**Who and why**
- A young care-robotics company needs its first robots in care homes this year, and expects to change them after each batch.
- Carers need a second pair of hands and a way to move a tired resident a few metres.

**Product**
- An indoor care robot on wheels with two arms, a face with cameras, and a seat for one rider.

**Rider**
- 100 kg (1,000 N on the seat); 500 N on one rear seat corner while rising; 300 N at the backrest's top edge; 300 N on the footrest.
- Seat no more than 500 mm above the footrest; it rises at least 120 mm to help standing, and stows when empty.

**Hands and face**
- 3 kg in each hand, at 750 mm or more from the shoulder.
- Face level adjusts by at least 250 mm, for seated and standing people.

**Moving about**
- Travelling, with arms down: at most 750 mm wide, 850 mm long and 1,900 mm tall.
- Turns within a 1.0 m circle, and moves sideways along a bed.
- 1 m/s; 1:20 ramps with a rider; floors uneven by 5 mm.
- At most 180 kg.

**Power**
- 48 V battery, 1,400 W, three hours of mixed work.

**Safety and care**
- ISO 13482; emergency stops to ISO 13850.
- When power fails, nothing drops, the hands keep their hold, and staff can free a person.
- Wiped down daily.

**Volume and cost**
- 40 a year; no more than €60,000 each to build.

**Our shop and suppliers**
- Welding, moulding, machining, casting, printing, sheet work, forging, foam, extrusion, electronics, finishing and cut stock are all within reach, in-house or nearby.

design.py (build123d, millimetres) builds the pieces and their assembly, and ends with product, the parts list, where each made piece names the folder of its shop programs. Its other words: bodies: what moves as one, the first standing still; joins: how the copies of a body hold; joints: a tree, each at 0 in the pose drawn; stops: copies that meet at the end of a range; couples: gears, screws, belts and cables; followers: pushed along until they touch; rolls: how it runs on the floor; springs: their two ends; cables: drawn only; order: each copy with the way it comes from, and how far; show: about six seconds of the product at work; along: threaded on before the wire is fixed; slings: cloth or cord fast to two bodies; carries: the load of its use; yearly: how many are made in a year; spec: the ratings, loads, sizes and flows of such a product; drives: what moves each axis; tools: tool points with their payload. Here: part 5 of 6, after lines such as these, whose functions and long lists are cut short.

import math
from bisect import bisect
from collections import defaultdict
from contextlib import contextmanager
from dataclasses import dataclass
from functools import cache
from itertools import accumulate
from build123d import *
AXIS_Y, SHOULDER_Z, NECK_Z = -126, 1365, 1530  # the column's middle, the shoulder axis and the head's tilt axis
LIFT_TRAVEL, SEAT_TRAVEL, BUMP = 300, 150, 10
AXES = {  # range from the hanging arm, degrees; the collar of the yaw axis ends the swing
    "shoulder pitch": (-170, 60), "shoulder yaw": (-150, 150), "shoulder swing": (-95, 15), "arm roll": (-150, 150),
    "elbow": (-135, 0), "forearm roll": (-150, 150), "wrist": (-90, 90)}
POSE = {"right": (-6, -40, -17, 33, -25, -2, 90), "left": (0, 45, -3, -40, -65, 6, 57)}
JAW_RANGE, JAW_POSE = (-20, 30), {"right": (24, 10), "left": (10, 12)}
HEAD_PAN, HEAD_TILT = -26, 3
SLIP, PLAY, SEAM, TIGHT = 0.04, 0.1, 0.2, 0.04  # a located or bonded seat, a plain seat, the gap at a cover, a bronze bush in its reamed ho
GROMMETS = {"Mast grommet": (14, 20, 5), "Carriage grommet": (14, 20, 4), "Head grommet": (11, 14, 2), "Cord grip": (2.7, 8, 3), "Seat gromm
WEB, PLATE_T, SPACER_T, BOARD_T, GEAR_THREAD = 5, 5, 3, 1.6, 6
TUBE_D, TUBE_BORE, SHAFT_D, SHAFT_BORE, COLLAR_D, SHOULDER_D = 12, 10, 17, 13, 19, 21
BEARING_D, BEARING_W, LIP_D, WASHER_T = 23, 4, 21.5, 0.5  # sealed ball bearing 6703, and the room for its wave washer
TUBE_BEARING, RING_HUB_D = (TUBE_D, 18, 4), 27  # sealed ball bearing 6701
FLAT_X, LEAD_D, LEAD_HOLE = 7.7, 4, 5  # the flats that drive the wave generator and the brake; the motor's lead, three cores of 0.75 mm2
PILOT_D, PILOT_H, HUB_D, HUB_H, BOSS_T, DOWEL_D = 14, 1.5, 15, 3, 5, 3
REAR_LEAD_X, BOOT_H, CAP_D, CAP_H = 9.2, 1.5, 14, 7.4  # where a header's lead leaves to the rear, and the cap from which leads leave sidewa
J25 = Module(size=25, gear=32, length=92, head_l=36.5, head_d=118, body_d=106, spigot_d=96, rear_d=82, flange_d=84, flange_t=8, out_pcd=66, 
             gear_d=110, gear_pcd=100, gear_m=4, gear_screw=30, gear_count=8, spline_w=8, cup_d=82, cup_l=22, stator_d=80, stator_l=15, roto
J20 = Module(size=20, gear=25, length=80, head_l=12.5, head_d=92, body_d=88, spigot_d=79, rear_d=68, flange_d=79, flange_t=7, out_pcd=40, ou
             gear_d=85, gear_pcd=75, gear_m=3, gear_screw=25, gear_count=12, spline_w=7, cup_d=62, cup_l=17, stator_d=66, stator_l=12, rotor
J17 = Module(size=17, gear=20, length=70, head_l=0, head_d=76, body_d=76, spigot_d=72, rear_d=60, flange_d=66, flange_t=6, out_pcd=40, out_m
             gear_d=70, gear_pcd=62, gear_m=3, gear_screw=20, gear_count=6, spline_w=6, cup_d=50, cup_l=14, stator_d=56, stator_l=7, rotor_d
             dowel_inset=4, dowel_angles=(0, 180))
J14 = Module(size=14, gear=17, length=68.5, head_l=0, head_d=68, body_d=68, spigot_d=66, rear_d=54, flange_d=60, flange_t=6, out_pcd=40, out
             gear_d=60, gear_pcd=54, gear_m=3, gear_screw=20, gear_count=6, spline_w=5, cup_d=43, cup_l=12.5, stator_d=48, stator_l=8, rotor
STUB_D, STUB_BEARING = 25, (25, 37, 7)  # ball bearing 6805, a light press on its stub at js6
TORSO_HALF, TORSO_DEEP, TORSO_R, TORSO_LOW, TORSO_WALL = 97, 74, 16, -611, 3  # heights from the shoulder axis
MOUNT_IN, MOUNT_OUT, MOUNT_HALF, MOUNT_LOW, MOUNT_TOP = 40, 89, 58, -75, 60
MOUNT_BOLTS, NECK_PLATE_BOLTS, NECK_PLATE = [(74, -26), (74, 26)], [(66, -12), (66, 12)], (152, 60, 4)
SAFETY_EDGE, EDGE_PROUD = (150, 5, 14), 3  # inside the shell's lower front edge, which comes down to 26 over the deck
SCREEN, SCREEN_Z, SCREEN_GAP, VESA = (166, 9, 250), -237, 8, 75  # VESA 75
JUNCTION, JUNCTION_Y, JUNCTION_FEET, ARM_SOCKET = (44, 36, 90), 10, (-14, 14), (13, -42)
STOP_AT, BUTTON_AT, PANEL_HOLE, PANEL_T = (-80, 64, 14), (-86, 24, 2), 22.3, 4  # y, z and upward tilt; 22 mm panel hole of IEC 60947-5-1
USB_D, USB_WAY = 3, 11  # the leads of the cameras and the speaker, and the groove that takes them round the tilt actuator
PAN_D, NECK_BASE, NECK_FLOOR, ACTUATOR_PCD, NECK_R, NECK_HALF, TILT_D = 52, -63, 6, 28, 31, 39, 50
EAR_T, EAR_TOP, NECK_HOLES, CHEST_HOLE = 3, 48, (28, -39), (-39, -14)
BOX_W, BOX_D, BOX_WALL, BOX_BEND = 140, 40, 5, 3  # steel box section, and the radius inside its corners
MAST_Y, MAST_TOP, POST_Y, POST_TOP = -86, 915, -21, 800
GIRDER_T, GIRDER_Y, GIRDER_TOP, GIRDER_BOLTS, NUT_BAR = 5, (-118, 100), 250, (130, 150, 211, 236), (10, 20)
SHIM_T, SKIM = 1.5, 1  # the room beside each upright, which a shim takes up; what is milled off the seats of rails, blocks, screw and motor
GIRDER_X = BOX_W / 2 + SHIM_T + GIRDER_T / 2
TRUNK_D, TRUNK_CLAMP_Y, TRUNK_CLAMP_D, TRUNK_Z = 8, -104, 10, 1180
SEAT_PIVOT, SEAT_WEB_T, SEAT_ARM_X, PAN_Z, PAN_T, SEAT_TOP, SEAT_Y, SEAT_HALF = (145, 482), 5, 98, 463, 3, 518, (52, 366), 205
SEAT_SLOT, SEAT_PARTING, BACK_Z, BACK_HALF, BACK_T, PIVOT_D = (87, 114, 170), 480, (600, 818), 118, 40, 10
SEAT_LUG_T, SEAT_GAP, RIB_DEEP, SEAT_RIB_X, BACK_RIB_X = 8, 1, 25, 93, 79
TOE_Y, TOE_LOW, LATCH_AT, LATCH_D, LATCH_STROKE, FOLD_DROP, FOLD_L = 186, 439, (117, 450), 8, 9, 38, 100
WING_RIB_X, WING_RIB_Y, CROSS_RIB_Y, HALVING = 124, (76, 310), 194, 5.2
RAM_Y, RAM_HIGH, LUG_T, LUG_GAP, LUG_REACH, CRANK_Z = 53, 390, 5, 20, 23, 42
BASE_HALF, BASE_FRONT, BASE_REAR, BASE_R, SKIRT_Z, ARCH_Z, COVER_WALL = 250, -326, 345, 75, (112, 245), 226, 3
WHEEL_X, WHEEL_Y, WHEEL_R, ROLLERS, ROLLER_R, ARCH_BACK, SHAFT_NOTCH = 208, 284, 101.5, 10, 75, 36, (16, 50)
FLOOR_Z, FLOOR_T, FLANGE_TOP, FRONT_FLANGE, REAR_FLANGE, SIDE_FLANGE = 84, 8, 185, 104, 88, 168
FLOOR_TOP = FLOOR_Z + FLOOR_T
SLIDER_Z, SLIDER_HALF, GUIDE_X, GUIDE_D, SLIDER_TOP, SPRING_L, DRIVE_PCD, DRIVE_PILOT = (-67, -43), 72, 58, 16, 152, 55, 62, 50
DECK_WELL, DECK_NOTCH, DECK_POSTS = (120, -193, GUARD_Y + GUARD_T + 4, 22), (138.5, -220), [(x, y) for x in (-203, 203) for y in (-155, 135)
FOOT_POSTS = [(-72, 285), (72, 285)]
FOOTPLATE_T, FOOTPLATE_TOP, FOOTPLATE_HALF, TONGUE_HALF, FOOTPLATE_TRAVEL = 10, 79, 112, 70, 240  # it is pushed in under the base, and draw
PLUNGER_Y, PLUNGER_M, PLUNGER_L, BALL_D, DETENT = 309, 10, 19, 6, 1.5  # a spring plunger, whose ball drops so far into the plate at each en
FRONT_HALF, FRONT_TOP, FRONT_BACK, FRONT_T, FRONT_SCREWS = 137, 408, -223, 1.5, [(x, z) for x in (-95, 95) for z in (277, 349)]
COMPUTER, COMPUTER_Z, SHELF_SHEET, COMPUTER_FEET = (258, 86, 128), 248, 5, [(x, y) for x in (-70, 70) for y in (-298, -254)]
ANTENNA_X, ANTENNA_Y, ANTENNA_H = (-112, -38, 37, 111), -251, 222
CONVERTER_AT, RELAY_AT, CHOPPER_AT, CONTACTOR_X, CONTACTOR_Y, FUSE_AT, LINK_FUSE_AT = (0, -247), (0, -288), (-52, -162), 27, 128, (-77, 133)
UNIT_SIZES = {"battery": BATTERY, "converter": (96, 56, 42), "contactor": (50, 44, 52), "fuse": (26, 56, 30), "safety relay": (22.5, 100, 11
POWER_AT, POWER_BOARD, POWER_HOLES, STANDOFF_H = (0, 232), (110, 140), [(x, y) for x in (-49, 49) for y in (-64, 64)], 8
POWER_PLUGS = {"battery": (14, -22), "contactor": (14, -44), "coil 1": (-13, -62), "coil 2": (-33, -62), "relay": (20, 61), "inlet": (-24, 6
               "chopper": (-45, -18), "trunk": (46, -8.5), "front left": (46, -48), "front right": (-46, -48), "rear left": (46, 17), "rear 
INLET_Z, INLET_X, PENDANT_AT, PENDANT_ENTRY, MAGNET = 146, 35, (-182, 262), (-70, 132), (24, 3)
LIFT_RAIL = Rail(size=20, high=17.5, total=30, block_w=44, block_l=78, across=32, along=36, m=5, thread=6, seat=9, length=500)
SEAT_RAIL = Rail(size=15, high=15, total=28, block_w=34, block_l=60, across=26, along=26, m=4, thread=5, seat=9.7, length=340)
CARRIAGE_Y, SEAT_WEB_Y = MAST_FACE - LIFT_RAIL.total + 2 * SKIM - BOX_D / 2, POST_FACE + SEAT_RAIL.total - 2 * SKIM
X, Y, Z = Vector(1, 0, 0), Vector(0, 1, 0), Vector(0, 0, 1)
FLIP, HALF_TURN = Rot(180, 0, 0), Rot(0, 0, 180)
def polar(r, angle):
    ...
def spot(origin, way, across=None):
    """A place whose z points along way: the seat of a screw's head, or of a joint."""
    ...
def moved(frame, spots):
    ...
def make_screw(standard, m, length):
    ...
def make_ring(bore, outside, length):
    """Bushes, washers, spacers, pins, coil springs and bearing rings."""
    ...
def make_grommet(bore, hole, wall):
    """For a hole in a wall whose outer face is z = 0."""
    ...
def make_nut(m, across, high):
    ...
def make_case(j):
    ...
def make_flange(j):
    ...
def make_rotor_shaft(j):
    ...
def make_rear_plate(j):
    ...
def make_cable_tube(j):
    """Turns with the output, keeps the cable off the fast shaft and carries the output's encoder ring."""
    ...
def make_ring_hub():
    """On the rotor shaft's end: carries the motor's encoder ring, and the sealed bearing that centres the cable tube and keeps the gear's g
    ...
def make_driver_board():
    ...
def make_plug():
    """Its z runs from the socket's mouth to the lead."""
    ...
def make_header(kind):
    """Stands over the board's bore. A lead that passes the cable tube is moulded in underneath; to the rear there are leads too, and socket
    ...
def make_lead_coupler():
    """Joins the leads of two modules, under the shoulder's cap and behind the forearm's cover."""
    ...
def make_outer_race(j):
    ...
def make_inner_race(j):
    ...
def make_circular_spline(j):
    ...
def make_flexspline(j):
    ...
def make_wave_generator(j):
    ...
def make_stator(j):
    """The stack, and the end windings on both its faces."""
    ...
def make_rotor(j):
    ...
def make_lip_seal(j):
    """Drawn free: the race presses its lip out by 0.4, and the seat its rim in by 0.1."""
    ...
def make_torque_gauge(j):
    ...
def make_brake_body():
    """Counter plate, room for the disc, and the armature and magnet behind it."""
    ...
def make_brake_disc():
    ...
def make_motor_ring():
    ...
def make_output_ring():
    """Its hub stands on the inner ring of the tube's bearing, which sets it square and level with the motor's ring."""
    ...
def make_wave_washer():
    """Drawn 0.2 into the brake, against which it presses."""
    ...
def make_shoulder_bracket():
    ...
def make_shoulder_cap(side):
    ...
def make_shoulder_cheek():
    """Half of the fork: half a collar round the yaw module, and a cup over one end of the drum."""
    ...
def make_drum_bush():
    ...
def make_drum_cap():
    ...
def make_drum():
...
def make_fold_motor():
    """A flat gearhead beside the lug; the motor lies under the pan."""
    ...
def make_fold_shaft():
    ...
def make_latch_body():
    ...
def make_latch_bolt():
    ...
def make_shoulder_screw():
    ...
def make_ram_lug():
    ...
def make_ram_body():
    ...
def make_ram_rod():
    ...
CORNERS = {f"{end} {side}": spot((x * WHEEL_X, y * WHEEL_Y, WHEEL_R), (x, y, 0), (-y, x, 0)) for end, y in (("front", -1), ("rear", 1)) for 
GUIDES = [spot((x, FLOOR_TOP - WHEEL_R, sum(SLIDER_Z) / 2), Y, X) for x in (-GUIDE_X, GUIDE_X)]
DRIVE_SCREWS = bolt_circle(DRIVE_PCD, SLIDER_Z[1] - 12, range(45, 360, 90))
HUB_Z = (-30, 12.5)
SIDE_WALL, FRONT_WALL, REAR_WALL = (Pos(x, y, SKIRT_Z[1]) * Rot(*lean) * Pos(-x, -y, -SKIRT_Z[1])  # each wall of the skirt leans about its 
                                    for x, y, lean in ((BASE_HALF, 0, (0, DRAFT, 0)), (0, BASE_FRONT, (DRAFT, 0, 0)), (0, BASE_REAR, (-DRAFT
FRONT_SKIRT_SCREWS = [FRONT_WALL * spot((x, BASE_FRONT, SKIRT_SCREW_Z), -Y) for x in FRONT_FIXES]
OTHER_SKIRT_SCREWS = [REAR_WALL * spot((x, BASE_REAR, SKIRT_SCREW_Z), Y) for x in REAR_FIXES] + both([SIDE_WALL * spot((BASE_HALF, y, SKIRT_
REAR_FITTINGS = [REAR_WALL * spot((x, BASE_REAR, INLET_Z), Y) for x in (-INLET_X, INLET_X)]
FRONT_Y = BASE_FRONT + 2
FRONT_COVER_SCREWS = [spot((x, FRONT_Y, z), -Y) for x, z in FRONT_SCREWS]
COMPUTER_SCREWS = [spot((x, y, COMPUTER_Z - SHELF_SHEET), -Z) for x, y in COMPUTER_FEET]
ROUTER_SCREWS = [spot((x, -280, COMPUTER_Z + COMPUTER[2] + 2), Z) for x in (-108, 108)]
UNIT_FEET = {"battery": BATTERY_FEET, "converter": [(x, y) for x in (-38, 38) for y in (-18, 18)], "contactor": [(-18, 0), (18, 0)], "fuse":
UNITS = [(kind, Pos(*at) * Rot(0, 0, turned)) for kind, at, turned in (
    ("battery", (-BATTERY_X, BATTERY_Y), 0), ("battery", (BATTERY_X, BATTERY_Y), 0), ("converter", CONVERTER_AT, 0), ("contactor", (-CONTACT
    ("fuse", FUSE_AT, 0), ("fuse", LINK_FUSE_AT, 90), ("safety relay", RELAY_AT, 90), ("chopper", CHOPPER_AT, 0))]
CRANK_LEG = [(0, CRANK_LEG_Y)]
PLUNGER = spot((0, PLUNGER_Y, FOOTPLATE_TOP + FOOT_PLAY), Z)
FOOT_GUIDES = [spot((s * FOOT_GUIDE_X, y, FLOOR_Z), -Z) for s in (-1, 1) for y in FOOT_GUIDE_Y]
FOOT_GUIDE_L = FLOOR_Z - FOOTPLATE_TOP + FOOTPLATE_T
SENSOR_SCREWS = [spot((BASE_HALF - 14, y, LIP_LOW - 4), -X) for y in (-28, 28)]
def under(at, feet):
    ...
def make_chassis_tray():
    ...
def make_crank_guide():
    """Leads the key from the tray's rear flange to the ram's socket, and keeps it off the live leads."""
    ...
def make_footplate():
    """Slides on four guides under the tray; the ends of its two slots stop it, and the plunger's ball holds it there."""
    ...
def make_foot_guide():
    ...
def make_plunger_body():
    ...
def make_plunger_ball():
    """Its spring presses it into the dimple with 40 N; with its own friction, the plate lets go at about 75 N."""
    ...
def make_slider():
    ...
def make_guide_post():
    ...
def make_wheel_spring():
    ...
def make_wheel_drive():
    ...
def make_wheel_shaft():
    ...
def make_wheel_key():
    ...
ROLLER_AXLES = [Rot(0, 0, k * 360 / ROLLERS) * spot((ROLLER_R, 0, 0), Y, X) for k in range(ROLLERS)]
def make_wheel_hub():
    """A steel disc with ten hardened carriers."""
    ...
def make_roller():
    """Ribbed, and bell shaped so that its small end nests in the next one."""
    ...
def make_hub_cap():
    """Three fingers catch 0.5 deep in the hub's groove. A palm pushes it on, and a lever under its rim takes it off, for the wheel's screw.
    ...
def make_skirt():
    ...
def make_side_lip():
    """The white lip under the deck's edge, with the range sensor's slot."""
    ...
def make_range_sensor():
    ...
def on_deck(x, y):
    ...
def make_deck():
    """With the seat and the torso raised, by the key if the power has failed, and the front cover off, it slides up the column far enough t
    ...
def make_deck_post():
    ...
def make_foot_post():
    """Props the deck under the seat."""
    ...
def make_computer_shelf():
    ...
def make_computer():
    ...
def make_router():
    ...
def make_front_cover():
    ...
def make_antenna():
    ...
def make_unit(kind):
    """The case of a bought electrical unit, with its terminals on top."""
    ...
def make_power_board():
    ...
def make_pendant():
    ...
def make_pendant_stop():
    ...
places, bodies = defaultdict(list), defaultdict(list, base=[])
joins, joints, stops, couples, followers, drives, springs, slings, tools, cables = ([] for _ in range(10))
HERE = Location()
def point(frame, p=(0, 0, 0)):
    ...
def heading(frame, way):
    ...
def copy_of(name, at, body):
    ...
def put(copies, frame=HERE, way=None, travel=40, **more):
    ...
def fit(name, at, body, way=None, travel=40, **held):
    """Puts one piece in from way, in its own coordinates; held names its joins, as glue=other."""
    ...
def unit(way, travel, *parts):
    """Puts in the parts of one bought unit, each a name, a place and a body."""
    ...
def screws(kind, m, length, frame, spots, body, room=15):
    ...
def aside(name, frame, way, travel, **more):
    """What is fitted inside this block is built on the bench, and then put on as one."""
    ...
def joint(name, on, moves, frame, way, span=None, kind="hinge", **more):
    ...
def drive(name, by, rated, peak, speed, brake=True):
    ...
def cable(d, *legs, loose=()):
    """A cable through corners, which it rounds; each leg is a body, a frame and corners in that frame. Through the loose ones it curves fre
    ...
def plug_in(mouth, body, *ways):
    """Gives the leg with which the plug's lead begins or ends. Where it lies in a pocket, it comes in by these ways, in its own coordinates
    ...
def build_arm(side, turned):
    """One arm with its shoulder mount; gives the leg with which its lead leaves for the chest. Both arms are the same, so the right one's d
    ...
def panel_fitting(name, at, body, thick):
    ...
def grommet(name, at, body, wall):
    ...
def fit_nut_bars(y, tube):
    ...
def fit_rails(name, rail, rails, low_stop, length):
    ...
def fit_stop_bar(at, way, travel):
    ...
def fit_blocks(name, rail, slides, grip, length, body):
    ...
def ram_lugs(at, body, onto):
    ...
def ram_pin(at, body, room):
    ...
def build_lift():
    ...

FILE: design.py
def build_seat(low, ram):
    lift, fold = "seat carriage", "seat"
    with aside(lift, HERE, Z, 350):
        carriage = fit("Seat carriage", HERE, lift)
        ram_lugs(spot((0, RAM_Y, RAM_HIGH), -X, Z), lift, carriage)
        for x in (-BACK_RIB_X, BACK_RIB_X):
            fit("Back rib", Pos(x, 0, 0), lift, -Y, weld=carriage)
        fit("Seat guard", HERE, lift, Y, weld=carriage)
        grommet("Seat grommet", FOLD_LEAD, lift, carriage)
        blocks = fit_blocks("Seat", SEAT_RAIL, SEAT_SLIDES, SEAT_WEB_T - SKIM, 8, lift)
        fit("Seat bush", PIVOT * Pos(0, 0, SEAT_ARM_X), lift, Z, 15, press=carriage)
        with aside("seat pan", HERE, Z, 60):
            pan = fit("Seat pan", HERE, fold)
            fit("Seat lug", PIVOT * Pos(0, 0, SEAT_LUG_X), fold, Y, weld=pan)
            lug = fit("Seat drive lug", PIVOT * Pos(0, 0, -SEAT_LUG_X - SEAT_LUG_T), fold, Y, weld=pan)
            ribs = [fit("Seat rib", Pos(x, 0, 0), fold, -Z, weld=pan) for x in (-SEAT_RIB_X, SEAT_RIB_X)]
            across = fit("Cross rib", Pos(0, CROSS_RIB_Y, 0), fold, -Z, weld=pan)
            ribs += [fit("Wing rib", Pos(x, 0, 0), fold, -Z, weld=pan) for x in (-WING_RIB_X, WING_RIB_X)]
            joins.extend([across, rib, "weld"] for rib in ribs)
            fit("Seat bush", FOLD_SEAT * Pos(0, 0, SEAT_LUG_T - SEAT_WEB_T), fold, Z, 15, press=lug)
        fit("Shoulder screw", PIVOT * Pos(0, 0, SEAT_LUG_X + SEAT_LUG_T + 8), fold, Z, 20)
        motor = put([copy_of("Fold motor", FOLD_SEAT, fold), copy_of("Fold shaft", FOLD_SEAT, lift)], path=[[FOLD_END + 2, 0, 0], [0, 0, -70]])
        screws("Cap", 4, 10, FOLD_SEAT, FOLD_SCREWS, fold)
        fit("Torque arm", TORQUE_ARM, lift, Z, 15)
        screws("Button", 4, 10, TORQUE_ARM, ARM_SCREWS, lift)
        latch = unit(-Z, 20, ("Latch body", LATCH, fold), ("Latch bolt", LATCH, "seat latch"))
        screws("Cap", 4, 8, LATCH, LATCH_SCREWS, fold)
        fit("Seat cushion", HERE, fold, Z, 60, glue=pan)
    ram_pin(RAM_PINS[1], lift, 15)
    high = fit_stop_bar(SEAT_STOPS[1], Z, 40)
    fit("Back cushion", HERE, lift, Y, glue=carriage)
    joint("seat lift", "base", lift, Pos(0, RAM_Y, RAM_HIGH), Z, (0, SEAT_TRAVEL), "slide")
    joint("seat fold", lift, fold, PIVOT, Z, (0, 90), after={"seat lift": 40, "seat latch": -LATCH_STROKE})
    joint("seat latch", fold, "seat latch", LATCH, Z, (-LATCH_STROKE, 0), "slide")
    stops.extend([{"joint": "seat lift", "at": 0, "between": [blocks[0], low]}, {"joint": "seat lift", "at": SEAT_TRAVEL, "between": [blocks[1], high]}, {"joint": "seat fold", "at": 0, "between": [pan, carriage]}])
    drive("seat lift", ram, 2000, 2500, 15)
    drive("seat fold", motor, 8, 16, 15)  # it folds the empty seat; a rider rests on the pivots and the carriage's two toes, and on the latch when he sits far back; folded, the latch holds it too
    drive("seat latch", latch, 10, 25, 50, False)  # its own spring shoots the bolt, and its coil draws it


def build_corner(corner, at, tray):
    slider, wheel = f"{corner} slider", f"{corner} wheel"
    with aside(slider, at, Y, 200, path=[[0, 0, 32], heading(at, -56 * Z), [0, 0, 170]]):
        carrier = fit("Slider", at, slider)
        bushes = [fit("Guide bush", at * g, slider, Z, 65, press=carrier) for g in GUIDES]
        drive(wheel, unit(-Z, 85, ("Wheel drive", at, slider), ("Wheel shaft", at, wheel)), 19, 45, 660)
        screws("Cap", 5, 20, at, DRIVE_SCREWS, slider)
    for g in moved(at, GUIDES):
        seat = g * Pos(0, 0, SLIDER_TOP - FLOOR_TOP)
        springs.append({"copy": fit("Wheel spring", seat, "base", Z), "from": [slider, point(seat)], "to": ["base", point(seat, (0, 0, SPRING_L))]})
        post = fit("Guide post", g, "base", Z, 120)
    screws("Cap", 8, 20, at, [g * Pos(0, 0, -FLOOR_T) * FLIP for g in GUIDES], "base")
    fit("Wheel key", at, wheel, Y, 15)
    rollers = [("Roller", at * axle, f"{corner} roller {k + 1}") for k, axle in enumerate(ROLLER_AXLES)]
    hub, *_ = unit(Z, 50, ("Wheel hub", at, wheel), *rollers)
    fit("Wheel washer", at * Pos(0, 0, HUB_Z[1]), wheel, Z, 20)
    screws("Cap", 8, 20, at, [Pos(0, 0, HUB_Z[1] + 2)], wheel)
    fit("Hub cap", at, wheel, Z, 20, snap=hub)
    joint(f"{corner} spring", "base", slider, at * GUIDES[0], Z, (0, BUMP), "slide")
    joint(wheel, slider, wheel, at, Z)
    for _, axle, roller in rollers:
        joint(roller, wheel, roller, axle, Z)
    stops.extend([{"joint": f"{corner} spring", "at": 0, "between": [carrier, tray]}, {"joint": f"{corner} spring", "at": BUMP, "between": [bushes[1], post]}])


def build_footplate(ball):
    guides = put([copy_of("Foot guide", at, "base") for at in FOOT_GUIDES], HERE, -Z, 20)
    plate = fit("Footplate", HERE, "footplate", -Z, 30)
    put([copy_of("Wheel washer", at * Pos(0, 0, FOOT_GUIDE_L), "base") for at in FOOT_GUIDES], HERE, -Z, 20)
    screws("Button", 8, 25, HERE, [at * Pos(0, 0, FOOT_GUIDE_L + 2) for at in FOOT_GUIDES], "base")
    joint("footplate", "base", "footplate", PLUNGER, Y, (0, FOOTPLATE_TRAVEL), "slide", holds_by=[ball, plate])
    joint("foot catch", "base", "foot catch", PLUNGER, Z, (0, DETENT), "slide")
    followers.append({"joint": "foot catch", "between": [ball, plate], "toward": -1})
    stops.extend({"joint": "footplate", "at": at, "between": [plate, guide]} for at, guide in ((0, guides[1]), (FOOTPLATE_TRAVEL, guides[0])))


def bolt_upright(y, slide):
    for s in (-1, 1):
        put([copy_of("Girder shim", Pos(s * (BOX_W + SHIM_T) / 2, y, 0), "base")], path=[[0, slide, 0], *[[40 * s, 0, 0]] * (slide < 0), [0, 0, 170]])
    screws("Cap", 8, 20, HERE, girder_screws(y), "base")

def build_head():
    pan = Pos(0, AXIS_Y, NECK_Z) * Rot(0, 0, HEAD_PAN)
    head = pan * Rot(HEAD_TILT, 0, 0)
    with aside("neck plate", TORSO, Z, 60):
        fit("Neck plate", TORSO, "torso")
        drive("head pan", unit(Z, 20, ("Pan case", TORSO, "torso"), ("Pan output", TORSO * Rot(0, 0, HEAD_PAN), "neck")), 3, 7, 90, False)
        screws("Cap", 3, 10, TORSO, PAN_SCREWS, "torso")
    screws("Cap", 4, 10, TORSO, both(NECK_PLATE_SCREWS), "torso")
    with aside("yoke cover", TORSO, Z, 110):
        fit("Yoke cover", TORSO, "torso")
        panel_fitting("Stop button", TORSO * STOP_SEAT, "torso", PANEL_T)
        panel_fitting("Talk button", TORSO * BUTTON_SEAT, "torso", PANEL_T)
        for seat in RELEASE_SEATS:
            panel_fitting("Release button", TORSO * seat, "torso", PANEL_T)
    screws("Cap", 4, 10, TORSO, both(YOKE_SCREWS), "torso")
    fit("Neck", pan, "neck", Z, 20)
    screws("Cap", 3, 12, pan, NECK_FEET, "neck")
    drive("head tilt", unit(X, 90, ("Tilt case", pan, "neck"), ("Tilt output", head, "head")), 3, 7, 90, False)
    screws("Cap", 3, 8, pan, TILT_SCREWS, "neck")
    fit("Head fork", head, "head", Z, 70)
    screws("Sunk", 3, 8, head, EAR_SCREWS, "head")
    with aside("cameras", head, Z, 20):
        grommet("Head grommet", head * HEAD_LEADS, "head", fit("Camera plate", head, "head"))
        for name, seat in (*(("Camera", eye) for eye in EYES), ("Speaker", SPEAKER_SEAT)):
            fit(name, head * seat, "head", Z, 20)
            screws("Cap", 3, 8, head * seat, CAMERA_SCREWS, "head")
    screws("Cap", 3, 5, head, CAMERA_FEET, "head")
    fit("Head shell", head, "head", Y, 130)
    fit("Visor", head, "head", -Y, 45)
    screws("Tapping", 2.9, 13, head, HEAD_SCREWS, "head", 85)
    joint("head pan", "torso", "neck", pan, Z, (-90 - HEAD_PAN, 90 - HEAD_PAN))
    joint("head tilt", "neck", "head", pan, X, (-20 - HEAD_TILT, 45 - HEAD_TILT))
    cable(3, ("torso", TORSO, (12, 12, MOUNT_LOW + JUNCTION[2]), (12, 12, 25), (5, 5, 50), (5, 5, MOUNT_TOP + NECK_PLATE[2])))
    cable(5, ("torso", TORSO, (0, -3, MOUNT_LOW + JUNCTION[2]), (0, -3, MOUNT_TOP)), ("neck", pan, (0, -3, -TILT_D / 2)))
    for seat in (*EYES, SPEAKER_SEAT):
        x, y, z = seat.position
        lane, behind = x / 10, 4 - abs(x) / 16
        cable(USB_D, ("torso", TORSO, (lane, behind, MOUNT_LOW + JUNCTION[2]), (lane, behind, MOUNT_TOP)), ("neck", pan, (lane, behind, -42), *((lane, *polar((TILT_D + USB_D) / 2 + 0.4, a)) for a in range(-50, 51, 25))),
              ("head", head, (lane, 2, EAR_TOP - 8), (lane, 0, EAR_TOP + 14), (x, 4, z), (x, y, z)), loose=range(2, 9))


def fit_torso_shell(name, side, **way):
    with aside(name.lower(), TORSO, Y * side, 130, **way):
        shell = fit(name, TORSO, "torso")
        fit("Guide pad", TORSO * SIDES[side < 0], "torso", Y, 20)
        screws("Tapping", 2.9, 9.5, TORSO * SIDES[side < 0], PAD_SCREW, "torso")
        if side < 0:
            fit("Safety edge", TORSO, "torso", Y, 20, glue=shell)
            fit("Screen spacer", TORSO, "torso", -Y, 20)
            fit("Screen", TORSO, "torso", -Y, 20)
            screws("Button", 4, 16, TORSO, SCREEN_SCREWS, "torso")
    screws("Button", 3, 8, TORSO, shell_screws(side), "torso")


def build_robot():
    tray = fit("Chassis tray", HERE, "base")
    for x in (-1, 1):
        fit("Girder", Pos(x * GIRDER_X, 0, 0), "base", Z, 110, weld=tray)
    ram_lugs(spot((0, RAM_Y, RAM_LOW), X, Y), "base", tray)
    with aside("lift", HERE, Z, 180):
        build_lift()
    bolt_upright(MAST_Y, -60)
    with aside("seat post", HERE, Z, 180):
        post = fit("Seat post", HERE, "base")
        fit_nut_bars(POST_Y, post)
        low = fit_rails("Seat", SEAT_RAIL, SEAT_RAILS, SEAT_STOPS[0], 14)
        fit("Post cap", Pos(0, POST_Y, POST_TOP), "base", Z, 20, glue=post)
    bolt_upright(POST_Y, 50)
    skirt = fit("Skirt", HERE, "base", -Z, 170)
    screws("Button", 4, 8, HERE, OTHER_SKIRT_SCREWS, "base")
    for corner, at in CORNERS.items():
        build_corner(corner, at, tray)
    ram = unit(Z, 160, ("Ram body", Pos(0, RAM_Y, RAM_LOW), "base"), ("Ram rod", Pos(0, RAM_Y, RAM_HIGH), "seat carriage"))
    ram_pin(RAM_PINS[0], "base", 80)
    for kind, at in UNITS:
        fit(kind.capitalize(), at, "base", Z, 170)
        screws("Button", 5, 16, at, under((0, 0), UNIT_FEET[kind]), "base")
    for x, y in POWER_HOLES:
        fit("Board spacer", Pos(*POWER_AT, FLOOR_TOP) * Pos(x, y, 0), "base", Z, 110)
    fit("Power board", Pos(*POWER_AT, FLOOR_TOP + STANDOFF_H), "base", Z, 110)
    screws("Cap", 3, 16, Pos(*POWER_AT, FLOOR_TOP + STANDOFF_H + BOARD_T), [Pos(x, y, 0) for x, y in POWER_HOLES], "base")
    for x, y in DECK_POSTS:
        fit("Deck post", Pos(x, y, 0) * SIDES[x > 0], "base", Z, 140)
    for x, y in FOOT_POSTS:
        fit("Foot post", Pos(x, y, 0), "base", Z, 140)
    _, ball = unit(Z, 30, ("Plunger body", PLUNGER, "base"), ("Plunger ball", PLUNGER, "foot catch"))
    put([copy_of("Crank guide", HERE, "base")], path=[[0, -8, 0], [0, 0, 170]])
    screws("Tapping", 4.8, 19, HERE, under((0, 0), DECK_POSTS + FOOT_POSTS + CRANK_LEG), "base")
    build_footplate(ball)
    for side in SIDES:
        fit("Side lip", side * SIDE_WALL, "base", Z, glue=skirt)
        fit("Range sensor", side * SIDE_WALL, "base", -X, 20)
        screws("Tapping", 2.9, 9.5, side * SIDE_WALL, SENSOR_SCREWS, "base")
    for name, at in zip(("Charging inlet", "Key switch"), REAR_FITTINGS):
        panel_fitting(name, at, "base", COVER_WALL)
    with aside("computer", HERE, Z, 110):
        fit("Computer shelf", HERE, "base")
        fit("Computer", HERE, "base", Z, 20)
        screws("Button", 4, 10, HERE, COMPUTER_SCREWS, "base")
        fit("Router", HERE, "base", Z, 20)
        screws("Button", 4, 8, HERE, ROUTER_SCREWS, "base")
    screws("Button", 4, 16, HERE, FRONT_SKIRT_SCREWS, "base")
    deck = fit("Deck", HERE, "base", Z, 1100)
    screws("Tapping", 2.9, 9.5, HERE, [on_deck(*p) for p in DECK_POSTS], "base")
    grommet("Cord grip", on_deck(*PENDANT_ENTRY), "base", deck)
    cover = fit("Front cover", HERE, "base", -Y, 110)
    screws("Button", 4, 8, HERE, FRONT_COVER_SCREWS, "base")
    build_seat(low, ram)
    fit("Junction box", TORSO, "torso", Z, 20)
    screws("Cap", 4, 16, TORSO, JUNCTION_SCREWS, "torso")
    for side, turned, socket, s in zip(POSE, SIDES, ARM_SOCKETS, (-1, 1)):
        with aside(f"{side} arm", TORSO, Z, 60):
            lead = build_arm(side, turned)
        screws("Cap", 8, 20, TORSO * turned, MOUNT_FEET, "torso")
        cable(5, lead, ("torso", TORSO, (s * 29, s * REAR_LEAD_X, 0), (s * 29, 57, 0), (socket.position.X, 57, socket.position.Z)), plug_in(TORSO * socket, "torso"))
        fit("Side strap", TORSO * turned, "torso", Y, 110)
        screws("Sunk", 5, 12, TORSO * turned, STRAP_SCREWS, "torso")
    fit_torso_shell("Torso back", 1, turn={"at": point(TORSO, (0, TORSO_DEEP, TORSO_LOW)), "axis": [-1, 0, 0], "angle": 9}, path=[[0, 0, 70], [0, 130, 0]])
    fit_torso_shell("Torso front", -1)
    for at in moved(TORSO, HANDLES):
        fit("Handle", at, "torso", X, 30)
        screws("Button", 4, 16, at, HANDLE_SCREWS, "torso")
    build_head()
    for x in ANTENNA_X:
        at = Pos(x, ANTENNA_Y, FRONT_TOP)
        magnet = fit("Antenna magnet", at, "base", Z, 30, magnet=cover)
        fit("Antenna", at, "base", Z, 30, glue=magnet)
    up = Vector(heading(on_deck(*PENDANT_AT), Z))
    lies = spot(on_deck(*PENDANT_AT).position, up, Y.cross(up))
    box, _ = unit(Z, 40, ("Pendant", lies, "base"), ("Pendant stop", lies, "base"))
    joins.append([box, deck, "rests"])
    lay_harness(lies)


def lay_harness(pendant):
    """The cables of the base, the column and the chest."""
    lane, entry = BOX_W / 2 + 20, on_deck(*PENDANT_ENTRY)
    box_front, box_top = JUNCTION_Y - JUNCTION[1] / 2, MOUNT_LOW + JUNCTION[2]
    right_pack, left_pack, converter, first, second, fuse, link_fuse, relay, chopper = UNITS

    def rise(plug, z, behind=0):
        x, y = (a + b for a, b in zip(POWER_AT, POWER_PLUGS[plug]))
        return "base", HERE, (x, y + behind, FLOOR_TOP + STANDOFF_H + BOARD_T), (x, y + behind, z)

    def down(unit_, end, z, aside=0):
        """From the height z onto a unit's front (-1) or rear (1) terminal, or onto the socket beside its middle (0)."""
        kind, at = unit_
        _, d, h = UNIT_SIZES[kind]
        return [point(at, (aside, end * (d / 2 - 10), level)) for level in (z, FLOOR_TOP + h + 6 * abs(end))]

    def forward(side, z, end):
        return (side * lane, GIRDER_Y[1] + 10, z), (side * lane, end, z)

    def between(start, *corners):
        return "base", HERE, *start[::-1], *corners
    for s, pack in ((-1, right_pack), (1, left_pack)):  # the link between the packs has a fuse of its own, and passes in front of the lift's motor, under its shelf
        cable(7, between(down(pack, -1, 256), (s * 62, LINK_FUSE_AT[1] + 10, 228), *down(link_fuse, -s, 170)))
    cable(7, between(down(right_pack, 1, 252), *down(fuse, -1, 245)))
    cable(7, (*rise("battery", 226, -4), *down(fuse, 1, 226)))
    cable(7, (*rise("battery", 215, 4), *down(left_pack, 1, 252)))
    cable(7, (*rise("contactor", 196, 4), *down(first, 1, 196)))
    cable(7, between(down(first, -1, 180), *down(second, -1, 180)))
    cable(7, (*rise("contactor", 178, -4), *down(second, 1, 178)))
    cable(4, (*rise("coil 2", 205), *down(second, 0, 205, 15)))
    cable(4, (*rise("coil 1", 193), *down(first, 0, 193, -15)))
    for s, side in ((-1, "right"), (1, "left")):
        for end, z, way in (("front", 160, forward(s, 160, -155)), ("rear", 170, ())):
            corner = f"{end} {side}"
            cable(5, (*rise(corner, z), *way), (f"{corner} slider", CORNERS[corner], (0, z - WHEEL_R, -130), (0, 38, -130)))
        cable(4, (*rise(("inlet", "key")[s > 0], INLET_Z - 18), (s * INLET_X, 298, INLET_Z), point(REAR_FITTINGS[s > 0], (0, 0, -COVER_WALL - 28))))
        cable(3, ("base", HERE, (s * (BASE_HALF - 36), 0, 232), (s * 120, 0, 232), (s * 116, -200, 260), (s * 116, FRONT_Y + FRONT_T + COMPUTER[1], 260)))
    cable(5, (*rise("lift", 145), *forward(1, 145, -160), (30, -160, 145)))
    cable(4, (*rise("bus", 188), *forward(1, 188, -200), (116, -260, 188), (116, -260, COMPUTER_Z)))
    cable(5, (*rise("chopper", 148), *forward(-1, 148, -110), (-lane + 8, -138, 162), *down(chopper, 1, 162)))
    cable(5, (*rise("converter", 175), *forward(-1, 175, -190), *down(converter, 1, 175)))
    cable(6, (*rise("relay", 190), (-30, 280, 190), *forward(-1, 190, -215), (-70, -275, 232), *down(relay, 1, 232)))
    cable(5, between(down(converter, -1, 205), (-116, -260, 205), (-116, -260, COMPUTER_Z)))
    cable(3, ("base", HERE, (-100, -255, 389), (-116, -255, 389), (-116, -255, COMPUTER_Z + COMPUTER[2])))
    cable(5, (*rise("seat", 240), (38, 100, 240), (38, RAM_Y + 19, 240)))
    fold_end = FOLD_L - SEAT_LUG_X, SEAT_PIVOT[0], SEAT_PIVOT[1] - FOLD_DROP
    cable(3, ("base", HERE, (38, RAM_Y, RAM_LOW + 150), (38, RAM_Y, 400), (62, RAM_Y, 400), (62, RAM_Y, 235), (84, RAM_Y, 235)),
          ("seat carriage", HERE, (84, RAM_Y, FOLD_LEAD.position.Z), (114, RAM_Y, FOLD_LEAD.position.Z), (110, 105, FOLD_LEAD.position.Z), (108, 140, 445), (106, 150, 424)), ("seat", HERE, (60, 145, 424), (30, *fold_end[1:]), fold_end))
    cable(2, ("seat", HERE, (fold_end[0], fold_end[1] - 8, fold_end[2]), (22, fold_end[1] - 8, fold_end[2]), (30, *LATCH_AT), point(LATCH, (0, 0, -48))))
    trunk, data = (*rise("trunk", 175), *forward(1, 175, -130), (45, -140, 135)), ("base", HERE, (-45, FRONT_Y + FRONT_T + COMPUTER[1], 256), (-45, -205, 256), (-45, -205, 200))
    for s, start, (x, _, z) in zip((1, -1), (trunk, data), (at.position for at in MAST_ENTRIES)):
        cable(TRUNK_D, (*start, (x, -77, z), (x, -80, 300), (s * 25, -80, 500), (s * 25, -80, MAST_TOP + 37), (s * 77, TRUNK_CLAMP_Y, MAST_TOP + 37), (s * 77, TRUNK_CLAMP_Y, 770), (s * 77, -160, 770)),
              ("torso", HERE, (s * 77, CARRIAGE_Y, TRUNK_Z + 2), (s * 10, CARRIAGE_Y, TRUNK_Z + 2)), ("torso", TORSO, (s * 10, -35.5, -100), (s * 10, -35.5, -10), (s * 10, box_front, -10)))
    cable(4, ("torso", TORSO, (0, -TORSO_DEEP - SCREEN_GAP, SCREEN_Z), (0, -66, SCREEN_Z), (0, -66, -50), (0, box_front, -50)))
    strip = TORSO_WALL - TORSO_DEEP + SAFETY_EDGE[1] / 2
    cable(2, ("torso", TORSO, (60, strip, TORSO_LOW - EDGE_PROUD + SAFETY_EDGE[2]), (60, strip, -95), (17, strip, -60), (17, box_front, -60)))
    cable(3, ("torso", TORSO * STOP_SEAT, (0, 0, -PANEL_T - 28), (0, 0, -45)), ("torso", TORSO, (-12, 0, 35), (-12, 0, box_top)))
    cable(3, ("torso", TORSO * BUTTON_SEAT, (0, 0, -PANEL_T - 28), (0, 0, -45)), ("torso", TORSO, (0, -22, 6), (0, box_front, 6)))
    for seat in RELEASE_SEATS:
        cable(3, ("torso", TORSO * seat, (0, 0, -PANEL_T - 28), (0, 0, -64)), ("torso", TORSO, (seat.position.X, 22, box_top)))
    for k, x in enumerate(ANTENNA_X):
        y, out = ANTENNA_Y + 26 - 2.2 * k, 125 + 2.2 * k
        cable(2, ("base", HERE, (x, ANTENNA_Y + 15, FRONT_TOP + 1.2), (x, y + 1, FRONT_TOP + 1.2), *([(112, y + 1, FRONT_TOP + 1.2)] if x < 100 else []), (out, -205, 431), (out, -150, 431), (105, -132 + 3 * k, 440), (102, -132 + 3 * k, 388), (102, -195, 388), (95 - 8 * k, -225, 388), (95 - 8 * k, -245, 388)))
    coils = [(-45, 250), *((x - 78 - 22 * math.sin(k / 4), 0.8 * y + 202 - k / 2) for k in range(20) for x, y in [polar(56 + 12 * math.sin(k / 2.5), -55 * k)]), (PENDANT_ENTRY[0] + 42, 185), (PENDANT_ENTRY[0] + 12, 165)]
    cable(3, ("base", pendant, (44, 0, 30), (58, 0, 30)), ("base", HERE, *(point(on_deck(*p), (0, 0, 6 if k == 0 else 3 + 0.25 * k)) for k, p in enumerate(coils)), point(entry, (0, 0, 18)), point(entry, (0, 0, -30)), *rise("pendant", 235)[:1:-1]),
          loose=range(2, 2 + len(coils)))


if __name__ == "__main__":
    build_robot()
    assembly = Compound(children=[
        *[at * make_case(J25) for at in places["Module case 25"]],  # Module case 25
        *[at * make_flange(J25) for at in places["Output flange 25"]],  # Output flange 25
        *[at * make_rotor_shaft(J25) for at in places["Rotor shaft 25"]],  # Rotor shaft 25
        *[at * make_rear_plate(J25) for at in places["Rear plate 25"]],  # Rear plate 25
        *[at * make_cable_tube(J25) for at in places["Cable tube 25"]],  # Cable tube 25
        *[at * make_outer_race(J25) for at in places["Outer race 25"]],  # Outer race 25
        *[at * make_inner_race(J25) for at in places["Inner race 25"]],  # Inner race 25
        *[at * make_lip_seal(J25) for at in places["Lip seal 25"]],  # Lip seal 25
        *[at * make_circular_spline(J25) for at in places["Circular spline 25"]],  # Circular spline 25
        *[at * make_flexspline(J25) for at in places["Flexspline 25"]],  # Flexspline 25
        *[at * make_wave_generator(J25) for at in places["Wave generator 25"]],  # Wave generator 25
        *[at * make_ring(0, DOWEL_D, J20.hub_pin) for at in places["Drive pin 20"]],  # Drive pin 20
        *[at * make_torque_gauge(J25) for at in places["Torque gauge 25"]],  # Torque gauge 25
        *[at * make_stator(J25) for at in places["Stator 25"]],  # Stator 25
        *[at * make_rotor(J25) for at in places["Rotor 25"]],  # Rotor 25
        *[at * make_case(J20) for at in places["Module case 20"]],  # Module case 20
        *[at * make_flange(J20) for at in places["Output flange 20"]],  # Output flange 20
        *[at * make_rotor_shaft(J20) for at in places["Rotor shaft 20"]],  # Rotor shaft 20
        *[at * make_rear_plate(J20) for at in places["Rear plate 20"]],  # Rear plate 20
        *[at * make_cable_tube(J20) for at in places["Cable tube 20"]],  # Cable tube 20
        *[at * make_outer_race(J20) for at in places["Outer race 20"]],  # Outer race 20
        *[at * make_inner_race(J20) for at in places["Inner race 20"]],  # Inner race 20
        *[at * make_lip_seal(J20) for at in places["Lip seal 20"]],  # Lip seal 20
        *[at * make_circular_spline(J20) for at in places["Circular spline 20"]],  # Circular spline 20
        *[at * make_flexspline(J20) for at in places["Flexspline 20"]],  # Flexspline 20
        *[at * make_wave_generator(J20) for at in places["Wave generator 20"]],  # Wave generator 20
        *[at * make_torque_gauge(J20) for at in places["Torque gauge 20"]],  # Torque gauge 20
        *[at * make_stator(J20) for at in places["Stator 20"]],  # Stator 20
        *[at * make_rotor(J20) for at in places["Rotor 20"]],  # Rotor 20
        *[at * make_case(J17) for at in places["Module case 17"]],  # Module case 17
        *[at * make_flange(J17) for at in places["Output flange 17"]],  # Output flange 17
        *[at * make_rotor_shaft(J17) for at in places["Rotor shaft 17"]],  # Rotor shaft 17
        *[at * make_rear_plate(J17) for at in places["Rear plate 17"]],  # Rear plate 17
        *[at * make_cable_tube(J17) for at in places["Cable tube 17"]],  # Cable tube 17
        *[at * make_outer_race(J17) for at in places["Outer race 17"]],  # Outer race 17
        *[at * make_inner_race(J17) for at in places["Inner race 17"]],  # Inner race 17
        *[at * make_lip_seal(J17) for at in places["Lip seal 17"]],  # Lip seal 17
        *[at * make_circular_spline(J17) for at in places["Circular spline 17"]],  # Circular spline 17
        *[at * make_flexspline(J17) for at in places["Flexspline 17"]],  # Flexspline 17
        *[at * make_wave_generator(J17) for at in places["Wave generator 17"]],  # Wave generator 17
        *[at * make_ring(0, DOWEL_D, J17.hub_pin) for at in places["Drive pin 16"]],  # Drive pin 16
        *[at * make_torque_gauge(J17) for at in places["Torque gauge 17"]],  # Torque gauge 17
        *[at * make_stator(J17) for at in places["Stator 17"]],  # Stator 17
        *[at * make_rotor(J17) for at in places["Rotor 17"]],  # Rotor 17
        *[at * make_case(J14) for at in places["Module case 14"]],  # Module case 14
        *[at * make_flange(J14) for at in places["Output flange 14"]],  # Output flange 14
        *[at * make_rotor_shaft(J14) for at in places["Rotor shaft 14"]],  # Rotor shaft 14
        *[at * make_rear_plate(J14) for at in places["Rear plate 14"]],  # Rear plate 14
        *[at * make_cable_tube(J14) for at in places["Cable tube 14"]],  # Cable tube 14
        *[at * make_outer_race(J14) for at in places["Outer race 14"]],  # Outer race 14
        *[at * make_inner_race(J14) for at in places["Inner race 14"]],  # Inner race 14
        *[at * make_lip_seal(J14) for at in places["Lip seal 14"]],  # Lip seal 14
        *[at * make_circular_spline(J14) for at in places["Circular spline 14"]],  # Circular spline 14
        *[at * make_flexspline(J14) for at in places["Flexspline 14"]],  # Flexspline 14
        *[at * make_wave_generator(J14) for at in places["Wave generator 14"]],  # Wave generator 14
        *[at * make_torque_gauge(J14) for at in places["Torque gauge 14"]],  # Torque gauge 14
        *[at * make_stator(J14) for at in places["Stator 14"]],  # Stator 14
        *[at * make_rotor(J14) for at in places["Rotor 14"]],  # Rotor 14
        *[at * make_ring_hub() for at in places["Ring hub"]],  # Ring hub
        *[at * make_ring(2.7, 4.5, SPACER_T) for at in places["Driver spacer"]],  # Driver spacer
        *[at * make_wave_washer() for at in places["Wave washer"]],  # Wave washer
        *[at * make_ring(TUBE_D, 14.6, TUBE_BEARING[2]) for at in places["Tube bearing inner"]],  # Tube bearing inner
        *[at * make_ring(15, *TUBE_BEARING[1:]) for at in places["Tube bearing outer"]],  # Tube bearing outer
        *[at * make_lead_coupler() for at in places["Lead coupler"]],  # Lead coupler
        *[at * make_jaw_insert() for at in places["Jaw insert"]],  # Jaw insert
        *[at * make_guide_pad() for at in places["Guide pad"]],  # Guide pad
        *[at * make_screen_spacer() for at in places["Screen spacer"]],  # Screen spacer
        *[at * make_hub_cap() for at in places["Hub cap"]],  # Hub cap
        *[at * make_deck_post() for at in places["Deck post"]],  # Deck post
        *[at * make_foot_post() for at in places["Foot post"]],  # Foot post
        *[at * make_crank_guide() for at in places["Crank guide"]],  # Crank guide
        *[at * make_driver_board() for at in places["Driver board"]],  # Driver board
        *[at * make_power_board() for at in places["Power board"]],  # Power board
        *[at * make_ring(SHAFT_D, 19.6, BEARING_W) for at in places["Rotor bearing inner"]],  # Rotor bearing inner
        *[at * make_ring(20, BEARING_D, BEARING_W) for at in places["Rotor bearing outer"]],  # Rotor bearing outer
        *[at * make_ring(STUB_D, 28.8, STUB_BEARING[2]) for at in places["Elbow bearing inner"]],  # Elbow bearing inner
        *[at * make_ring(29.2, *STUB_BEARING[1:]) for at in places["Elbow bearing outer"]],  # Elbow bearing outer
        *[at * make_ring(0, DOWEL_D, 8) for at in places["Dowel"]],  # Dowel
        *[at * make_nut(8, 13, 9.2) for at in places["Lock nut"]],  # Lock nut
        *[at * make_brake_body() for at in places["Brake body"]],  # Brake body
        *[at * make_brake_disc() for at in places["Brake disc"]],  # Brake disc

        *[at * make_motor_ring() for at in places["Motor ring"]],  # Motor ring
        *[at * make_output_ring() for at in places["Output ring"]],  # Output ring
        *[at * make_plug() for at in places["Plug"]],  # Plug
        *[at * make_header("straight") for at in places["Header"]],  # Header
        *[at * make_header("angled") for at in places["Angle header"]],  # Angle header
        *[at * make_header("rear sockets") for at in places["Socket header"]],  # Socket header
        *[at * make_header("side socket") for at in places["Angle socket"]],  # Angle socket
        *[at * make_ring(LEAD_D, LEAD_HOLE + PLAY, PLATE_T) for at in places["Lead grommet"]],  # Lead grommet
        *[at * make_ring(TRUNK_D - 0.4, TRUNK_CLAMP_D + PLAY, 16) for at in places["Cable grip"]],  # Cable grip
        *[at * make_grommet(*GROMMETS["Mast grommet"]) for at in places["Mast grommet"]],  # Mast grommet
        *[at * make_grommet(*GROMMETS["Carriage grommet"]) for at in places["Carriage grommet"]],  # Carriage grommet
        *[at * make_grommet(*GROMMETS["Head grommet"]) for at in places["Head grommet"]],  # Head grommet
        *[at * make_grommet(*GROMMETS["Cord grip"]) for at in places["Cord grip"]],  # Cord grip
        *[at * make_shoulder_bracket() for at in places["Shoulder bracket"]],  # Shoulder bracket
        *[at * make_shoulder_cheek() for at in places["Shoulder cheek"]],  # Shoulder cheek
        *[at * make_drum() for at in places["Drum"]],  # Drum
        *[at * make_drum_cap() for at in places["Drum cap"]],  # Drum cap
        *[at * make_upper_arm() for at in places["Upper arm"]],  # Upper arm
        *[at * make_elbow_fork() for at in places["Elbow fork"]],  # Elbow fork
        *[at * make_elbow_cheek() for at in places["Elbow cheek"]],  # Elbow cheek
        *[at * make_forearm() for at in places["Forearm"]],  # Forearm
        *[at * make_hand_bracket() for at in places["Hand bracket"]],  # Hand bracket
        *[at * make_forearm_cover() for at in places["Forearm cover"]],  # Forearm cover
        *[at * make_shoulder_cap(-1) for at in places["Shoulder cap A"]],  # Shoulder cap A
        *[at * make_shoulder_cap(1) for at in places["Shoulder cap B"]],  # Shoulder cap B
        *[at * make_upper_arm_cover() for at in places["Upper arm cover"]],  # Upper arm cover
        *[at * make_cuff_lid() for at in places["Cuff lid"]],  # Cuff lid
        *[at * make_yoke_cover() for at in places["Yoke cover"]],  # Yoke cover
        *[at * make_drum_bush() for at in places["Drum bush"]],  # Drum bush
        *[at * make_jaw() for at in places["Jaw"]],  # Jaw
        *[at * make_jaw_pad() for at in places["Jaw pad"]],  # Jaw pad
        *[at * make_servo_case() for at in places["Servo case"]],  # Servo case
        *[at * make_servo_horn() for at in places["Servo horn"]],  # Servo horn
        *[at * make_oversleeve(POSE["right"][-1]) for at in places["Oversleeve right"]],  # Oversleeve right
        *[at * make_oversleeve(POSE["left"][-1]) for at in places["Oversleeve left"]],  # Oversleeve left
        *[at * make_arm_band() for at in places["Arm band"]],  # Arm band
        *[at * make_hand_band() for at in places["Hand band"]],  # Hand band
        *[at * make_shoulder_mount() for at in places["Shoulder mount"]],  # Shoulder mount
        *[at * make_side_strap() for at in places["Side strap"]],  # Side strap
        *[at * make_neck_plate() for at in places["Neck plate"]],  # Neck plate
        *[at * make_sleeve_bracket() for at in places["Sleeve bracket"]],  # Sleeve bracket
        *[at * make_stop_bar() for at in places["Stop bar"]],  # Stop bar
        *[at * make_torso_shell(-1) for at in places["Torso front"]],  # Torso front
        *[at * make_torso_shell(1) for at in places["Torso back"]],  # Torso back
        *[at * make_deck() for at in places["Deck"]],  # Deck
        *[at * make_skirt() for at in places["Skirt"]],  # Skirt
        *[at * make_handle() for at in places["Handle"]],  # Handle
        *[at * make_post_cap() for at in places["Post cap"]],  # Post cap
        *[at * make_side_lip() for at in places["Side lip"]],  # Side lip
        *[at * make_head_shell() for at in places["Head shell"]],  # Head shell
        *[at * make_neck() for at in places["Neck"]],  # Neck
        *[at * make_visor() for at in places["Visor"]],  # Visor
        *[at * make_head_fork() for at in places["Head fork"]],  # Head fork
        *[at * make_camera_plate() for at in places["Camera plate"]],  # Camera plate
        *[at * make_computer_shelf() for at in places["Computer shelf"]],  # Computer shelf
        *[at * make_junction_box() for at in places["Junction box"]],  # Junction box
        *[at * make_safety_edge() for at in places["Safety edge"]],  # Safety edge
        *[at * make_screen() for at in places["Screen"]],  # Screen
        *[at * make_stop_button() for at in places["Stop button"]],  # Stop button
        *[at * make_panel_fitting("button") for at in places["Talk button"]],  # Talk button
        *[at * make_panel_fitting("switch") for at in places["Key switch"]],  # Key switch
        *[at * make_panel_fitting("inlet") for at in places["Charging inlet"]],  # Charging inlet
        *[at * make_contact_block() for at in places["Contact block"]],  # Contact block
        *[at * make_pan_case() for at in places["Pan case"]],  # Pan case
        *[at * make_pan_output() for at in places["Pan output"]],  # Pan output
        *[at * make_tilt_case() for at in places["Tilt case"]],  # Tilt case
        *[at * make_tilt_output() for at in places["Tilt output"]],  # Tilt output
        *[at * make_camera() for at in places["Camera"]],  # Camera
        *[at * make_speaker() for at in places["Speaker"]],  # Speaker
        *[at * make_chassis_tray() for at in places["Chassis tray"]],  # Chassis tray
        *[at * make_girder() for at in places["Girder"]],  # Girder
        *[at * make_ram_lug() for at in places["Ram lug"]],  # Ram lug
        *[at * make_mast() for at in places["Mast"]],  # Mast
        *[at * make_nut_bar() for at in places["Nut bar"]],  # Nut bar
        *[at * make_motor_shelf() for at in places["Motor shelf"]],  # Motor shelf
        *[at * make_bearing_shelf() for at in places["Bearing shelf"]],  # Bearing shelf
        *[at * make_lift_carriage() for at in places["Lift carriage"]],  # Lift carriage
        *[at * make_nut_plate() for at in places["Nut plate"]],  # Nut plate
        *[at * make_top_plate() for at in places["Top plate"]],  # Top plate
        *[at * make_seat_post() for at in places["Seat post"]],  # Seat post
        *[at * make_seat_carriage() for at in places["Seat carriage"]],  # Seat carriage
        *[at * make_seat_lug(False) for at in places["Seat lug"]],  # Seat lug
        *[at * make_seat_lug(True) for at in places["Seat drive lug"]],  # Seat drive lug
        *[at * make_seat_pan() for at in places["Seat pan"]],  # Seat pan
        *[at * make_seat_rib() for at in places["Seat rib"]],  # Seat rib
        *[at * make_cross_rib() for at in places["Cross rib"]],  # Cross rib
        *[at * make_wing_rib() for at in places["Wing rib"]],  # Wing rib
        *[at * make_torque_arm() for at in places["Torque arm"]],  # Torque arm
        *[at * make_back_rib() for at in places["Back rib"]],  # Back rib
        *[at * make_column_sleeve() for at in places["Column sleeve"]],  # Column sleeve
        *[at * make_seat_cushion() for at in places["Seat cushion"]],  # Seat cushion
        *[at * make_back_cushion() for at in places["Back cushion"]],  # Back cushion
        *[at * make_rail(LIFT_RAIL) for at in places["Lift rail"]],  # Lift rail
        *[at * make_rail_block(LIFT_RAIL) for at in places["Lift block"]],  # Lift block
        *[at * make_rail(SEAT_RAIL) for at in places["Seat rail"]],  # Seat rail
        *[at * make_rail_block(SEAT_RAIL) for at in places["Seat block"]],  # Seat block
        *[at * make_lift_motor() for at in places["Lift motor"]],  # Lift motor
        *[at * make_lift_motor_shaft() for at in places["Lift motor shaft"]],  # Lift motor shaft
        *[at * make_coupling() for at in places["Coupling"]],  # Coupling
        *[at * make_screw_support() for at in places["Screw support"]],  # Screw support
        *[at * make_ring(15, 22, 32) for at in places["Support ring"]],  # Support ring
        *[at * make_ring(15, 26, 8) for at in places["Screw locknut"]],  # Screw locknut
        *[at * make_ball_screw() for at in places["Ball screw"]],  # Ball screw
        *[at * make_ball_nut() for at in places["Ball nut"]],  # Ball nut
        *[at * make_ram_body() for at in places["Ram body"]],  # Ram body
        *[at * make_ram_rod() for at in places["Ram rod"]],  # Ram rod
        *[at * make_fold_motor() for at in places["Fold motor"]],  # Fold motor
        *[at * make_fold_shaft() for at in places["Fold shaft"]],  # Fold shaft
        *[at * make_shoulder_screw() for at in places["Shoulder screw"]],  # Shoulder screw
        *[at * make_ring(PIVOT_D + SLIP, PIVOT_D + 2 + TIGHT, SEAT_WEB_T) for at in places["Seat bush"]],  # Seat bush
        *[at * make_slider() for at in places["Slider"]],  # Slider
        *[at * make_guide_post() for at in places["Guide post"]],  # Guide post
        *[at * make_wheel_spring() for at in places["Wheel spring"]],  # Wheel spring
        *[at * make_front_cover() for at in places["Front cover"]],  # Front cover
        *[at * make_ring(GUIDE_D, GUIDE_D + 2 + TIGHT, SLIDER_TOP - FLOOR_TOP) for at in places["Guide bush"]],  # Guide bush
        *[at * make_wheel_drive() for at in places["Wheel drive"]],  # Wheel drive
        *[at * make_wheel_shaft() for at in places["Wheel shaft"]],  # Wheel shaft
        *[at * make_wheel_key() for at in places["Wheel key"]],  # Wheel key
        *[at * make_wheel_hub() for at in places["Wheel hub"]],  # Wheel hub
        *[at * make_roller() for at in places["Roller"]],  # Roller
        *[at * make_ring(8.4, 24, 2) for at in places["Wheel washer"]],  # Wheel washer
        *[at * make_unit("battery") for at in places["Battery"]],  # Battery
        *[at * make_unit("converter") for at in places["Converter"]],  # Converter
        *[at * make_unit("contactor") for at in places["Contactor"]],  # Contactor
        *[at * make_unit("fuse") for at in places["Fuse"]],  # Fuse
        *[at * make_unit("safety relay") for at in places["Safety relay"]],  # Safety relay
        *[at * make_unit("chopper") for at in places["Chopper"]],  # Chopper
        *[at * make_footplate() for at in places["Footplate"]],  # Footplate
        *[at * make_foot_guide() for at in places["Foot guide"]],  # Foot guide
        *[at * make_plunger_body() for at in places["Plunger body"]],  # Plunger body
        *[at * make_plunger_ball() for at in places["Plunger ball"]],  # Plunger ball
        *[at * make_girder_shim() for at in places["Girder shim"]],  # Girder shim
        *[at * make_seat_guard() for at in places["Seat guard"]],  # Seat guard
        *[at * make_grommet(*GROMMETS["Seat grommet"]) for at in places["Seat grommet"]],  # Seat grommet
        *[at * make_latch_body() for at in places["Latch body"]],  # Latch body
        *[at * make_latch_bolt() for at in places["Latch bolt"]],  # Latch bolt
        *[at * make_panel_fitting("switch") for at in places["Release button"]],  # Release button
        *[at * make_ring(3.2, 6, STANDOFF_H) for at in places["Board spacer"]],  # Board spacer
        *[at * make_computer() for at in places["Computer"]],  # Computer
        *[at * make_router() for at in places["Router"]],  # Router
        *[at * make_antenna() for at in places["Antenna"]],  # Antenna
        *[at * make_ring(0, *MAGNET) for at in places["Antenna magnet"]],  # Antenna magnet
        *[at * make_range_sensor() for at in places["Range sensor"]],  # Range sensor
        *[at * make_pendant() for at in places["Pendant"]],  # Pendant
        *[at * make_pendant_stop() for at in places["Pendant stop"]],  # Pendant stop
        *[at * make_screw("ISO4762", 5, 14) for at in places["Cap screw M5x14"]],  # Cap screw M5x14
        *[at * make_screw("ISO4762", 5, 16) for at in places["Cap screw M5x16"]],  # Cap screw M5x16
        *[at * make_screw("ISO4762", 5, 8) for at in places["Cap screw M5x8"]],  # Cap screw M5x8
        *[at * make_screw("ISO4762", 6, 18) for at in places["Cap screw M6x18"]],  # Cap screw M6x18
        *[at * make_screw("ISO4762", 4, 12) for at in places["Cap screw M4x12"]],  # Cap screw M4x12
        *[at * make_screw("ISO7380", 3, 8) for at in places["Button screw M3x8"]],  # Button screw M3x8
        *[at * make_screw("ISO4762", 8, 20) for at in places["Cap screw M8x20"]],  # Cap screw M8x20
        *[at * make_screw("ISO4762", 4, 14) for at in places["Cap screw M4x14"]],  # Cap screw M4x14
        *[at * make_screw("ISO7380", 4, 8) for at in places["Button screw M4x8"]],  # Button screw M4x8
        *[at * make_screw("ISO4762", 5, 20) for at in places["Cap screw M5x20"]],  # Cap screw M5x20
        *[at * make_screw("ISO4762", 8, 40) for at in places["Cap screw M8x40"]],  # Cap screw M8x40
        *[at * make_screw("ISO7380", 5, 16) for at in places["Button screw M5x16"]],  # Button screw M5x16
        *[at * make_screw("ISO4762", 3, 16) for at in places["Cap screw M3x16"]],  # Cap screw M3x16
        *[at * make_screw("TAPPING", 4.8, 19) for at in places["Tapping screw 4.8x19"]],  # Tapping screw 4.8x19
        *[at * make_screw("ISO7380", 8, 25) for at in places["Button screw M8x25"]],  # Button screw M8x25
        *[at * make_screw("TAPPING", 2.9, 9.5) for at in places["Tapping screw 2.9x9.5"]],  # Tapping screw 2.9x9.5
        *[at * make_screw("ISO7380", 4, 10) for at in places["Button screw M4x10"]],  # Button screw M4x10
        *[at * make_screw("ISO7380", 4, 16) for at in places["Button screw M4x16"]],  # Button screw M4x16
        *[at * make_screw("ISO4762", 4, 8) for at in places["Cap screw M4x8"]],  # Cap screw M4x8
        *[at * make_screw("ISO4762", 4, 10) for at in places["Cap screw M4x10"]],  # Cap screw M4x10
        *[at * make_screw("ISO4762", 4, 16) for at in places["Cap screw M4x16"]],  # Cap screw M4x16
        *[at * make_screw("ISO10642", 3, 12) for at in places["Sunk screw M3x12"]],  # Sunk screw M3x12
        *[at * make_screw("ISO4762", 4, 30) for at in places["Cap screw M4x30"]],  # Cap screw M4x30
        *[at * make_screw("ISO4762", 4, 20) for at in places["Cap screw M4x20"]],  # Cap screw M4x20
        *[at * make_screw("ISO4762", 2.5, 22) for at in places["Cap screw M2.5x22"]],  # Cap screw M2.5x22
        *[at * make_screw("ISO4762", 5, 18) for at in places["Cap screw M5x18"]],  # Cap screw M5x18
        *[at * make_screw("ISO10642", 3, 10) for at in places["Sunk screw M3x10"]],  # Sunk screw M3x10
        *[at * make_screw("ISO4762", 3, 25) for at in places["Cap screw M3x25"]],  # Cap screw M3x25
        *[at * make_screw("ISO10642", 4, 10) for at in places["Sunk screw M4x10"]],  # Sunk screw M4x10
        *[at * make_screw("ISO10642", 3, 8) for at in places["Sunk screw M3x8"]],  # Sunk screw M3x8
        *[at * make_screw("ISO4762", 3, 20) for at in places["Cap screw M3x20"]],  # Cap screw M3x20
        *[at * make_screw("ISO4762", 3, 10) for at in places["Cap screw M3x10"]],  # Cap screw M3x10
        *[at * make_screw("ISO4762", 3, 14) for at in places["Cap screw M3x14"]],  # Cap screw M3x14
        *[at * make_screw("ISO10642", 3, 14) for at in places["Sunk screw M3x14"]],  # Sunk screw M3x14
        *[at * make_screw("ISO4762", 2, 5) for at in places["Cap screw M2x5"]],  # Cap screw M2x5
        *[at * make_screw("ISO10642", 3, 16) for at in places["Sunk screw M3x16"]],  # Sunk screw M3x16
        *[at * make_screw("ISO10642", 5, 12) for at in places["Sunk screw M5x12"]],  # Sunk screw M5x12
        *[at * make_screw("ISO4762", 3, 12) for at in places["Cap screw M3x12"]],  # Cap screw M3x12
        *[at * make_screw("ISO4762", 3, 8) for at in places["Cap screw M3x8"]],  # Cap screw M3x8
        *[at * make_screw("ISO4762", 3, 5) for at in places["Cap screw M3x5"]],  # Cap screw M3x5
        *[at * make_screw("TAPPING", 2.9, 13) for at in places["Tapping screw 2.9x13"]],  # Tapping screw 2.9x13
    ])


def arms(*angles, jaws=0):
    moves = {}
    for side, hand in zip(POSE, (1, -1)):
        moves |= {f"{side} {axis}": (to * hand if k % 2 else to) - now for k, (axis, to, now) in enumerate(zip(AXES, angles, POSE[side]))}
        moves |= {f"{side} jaw {finger}": jaws - now for finger, now in zip("AB", JAW_POSE[side])}
    return moves


product = {
    "name": "Dual-arm elderly care robot",
    "yearly": 40,
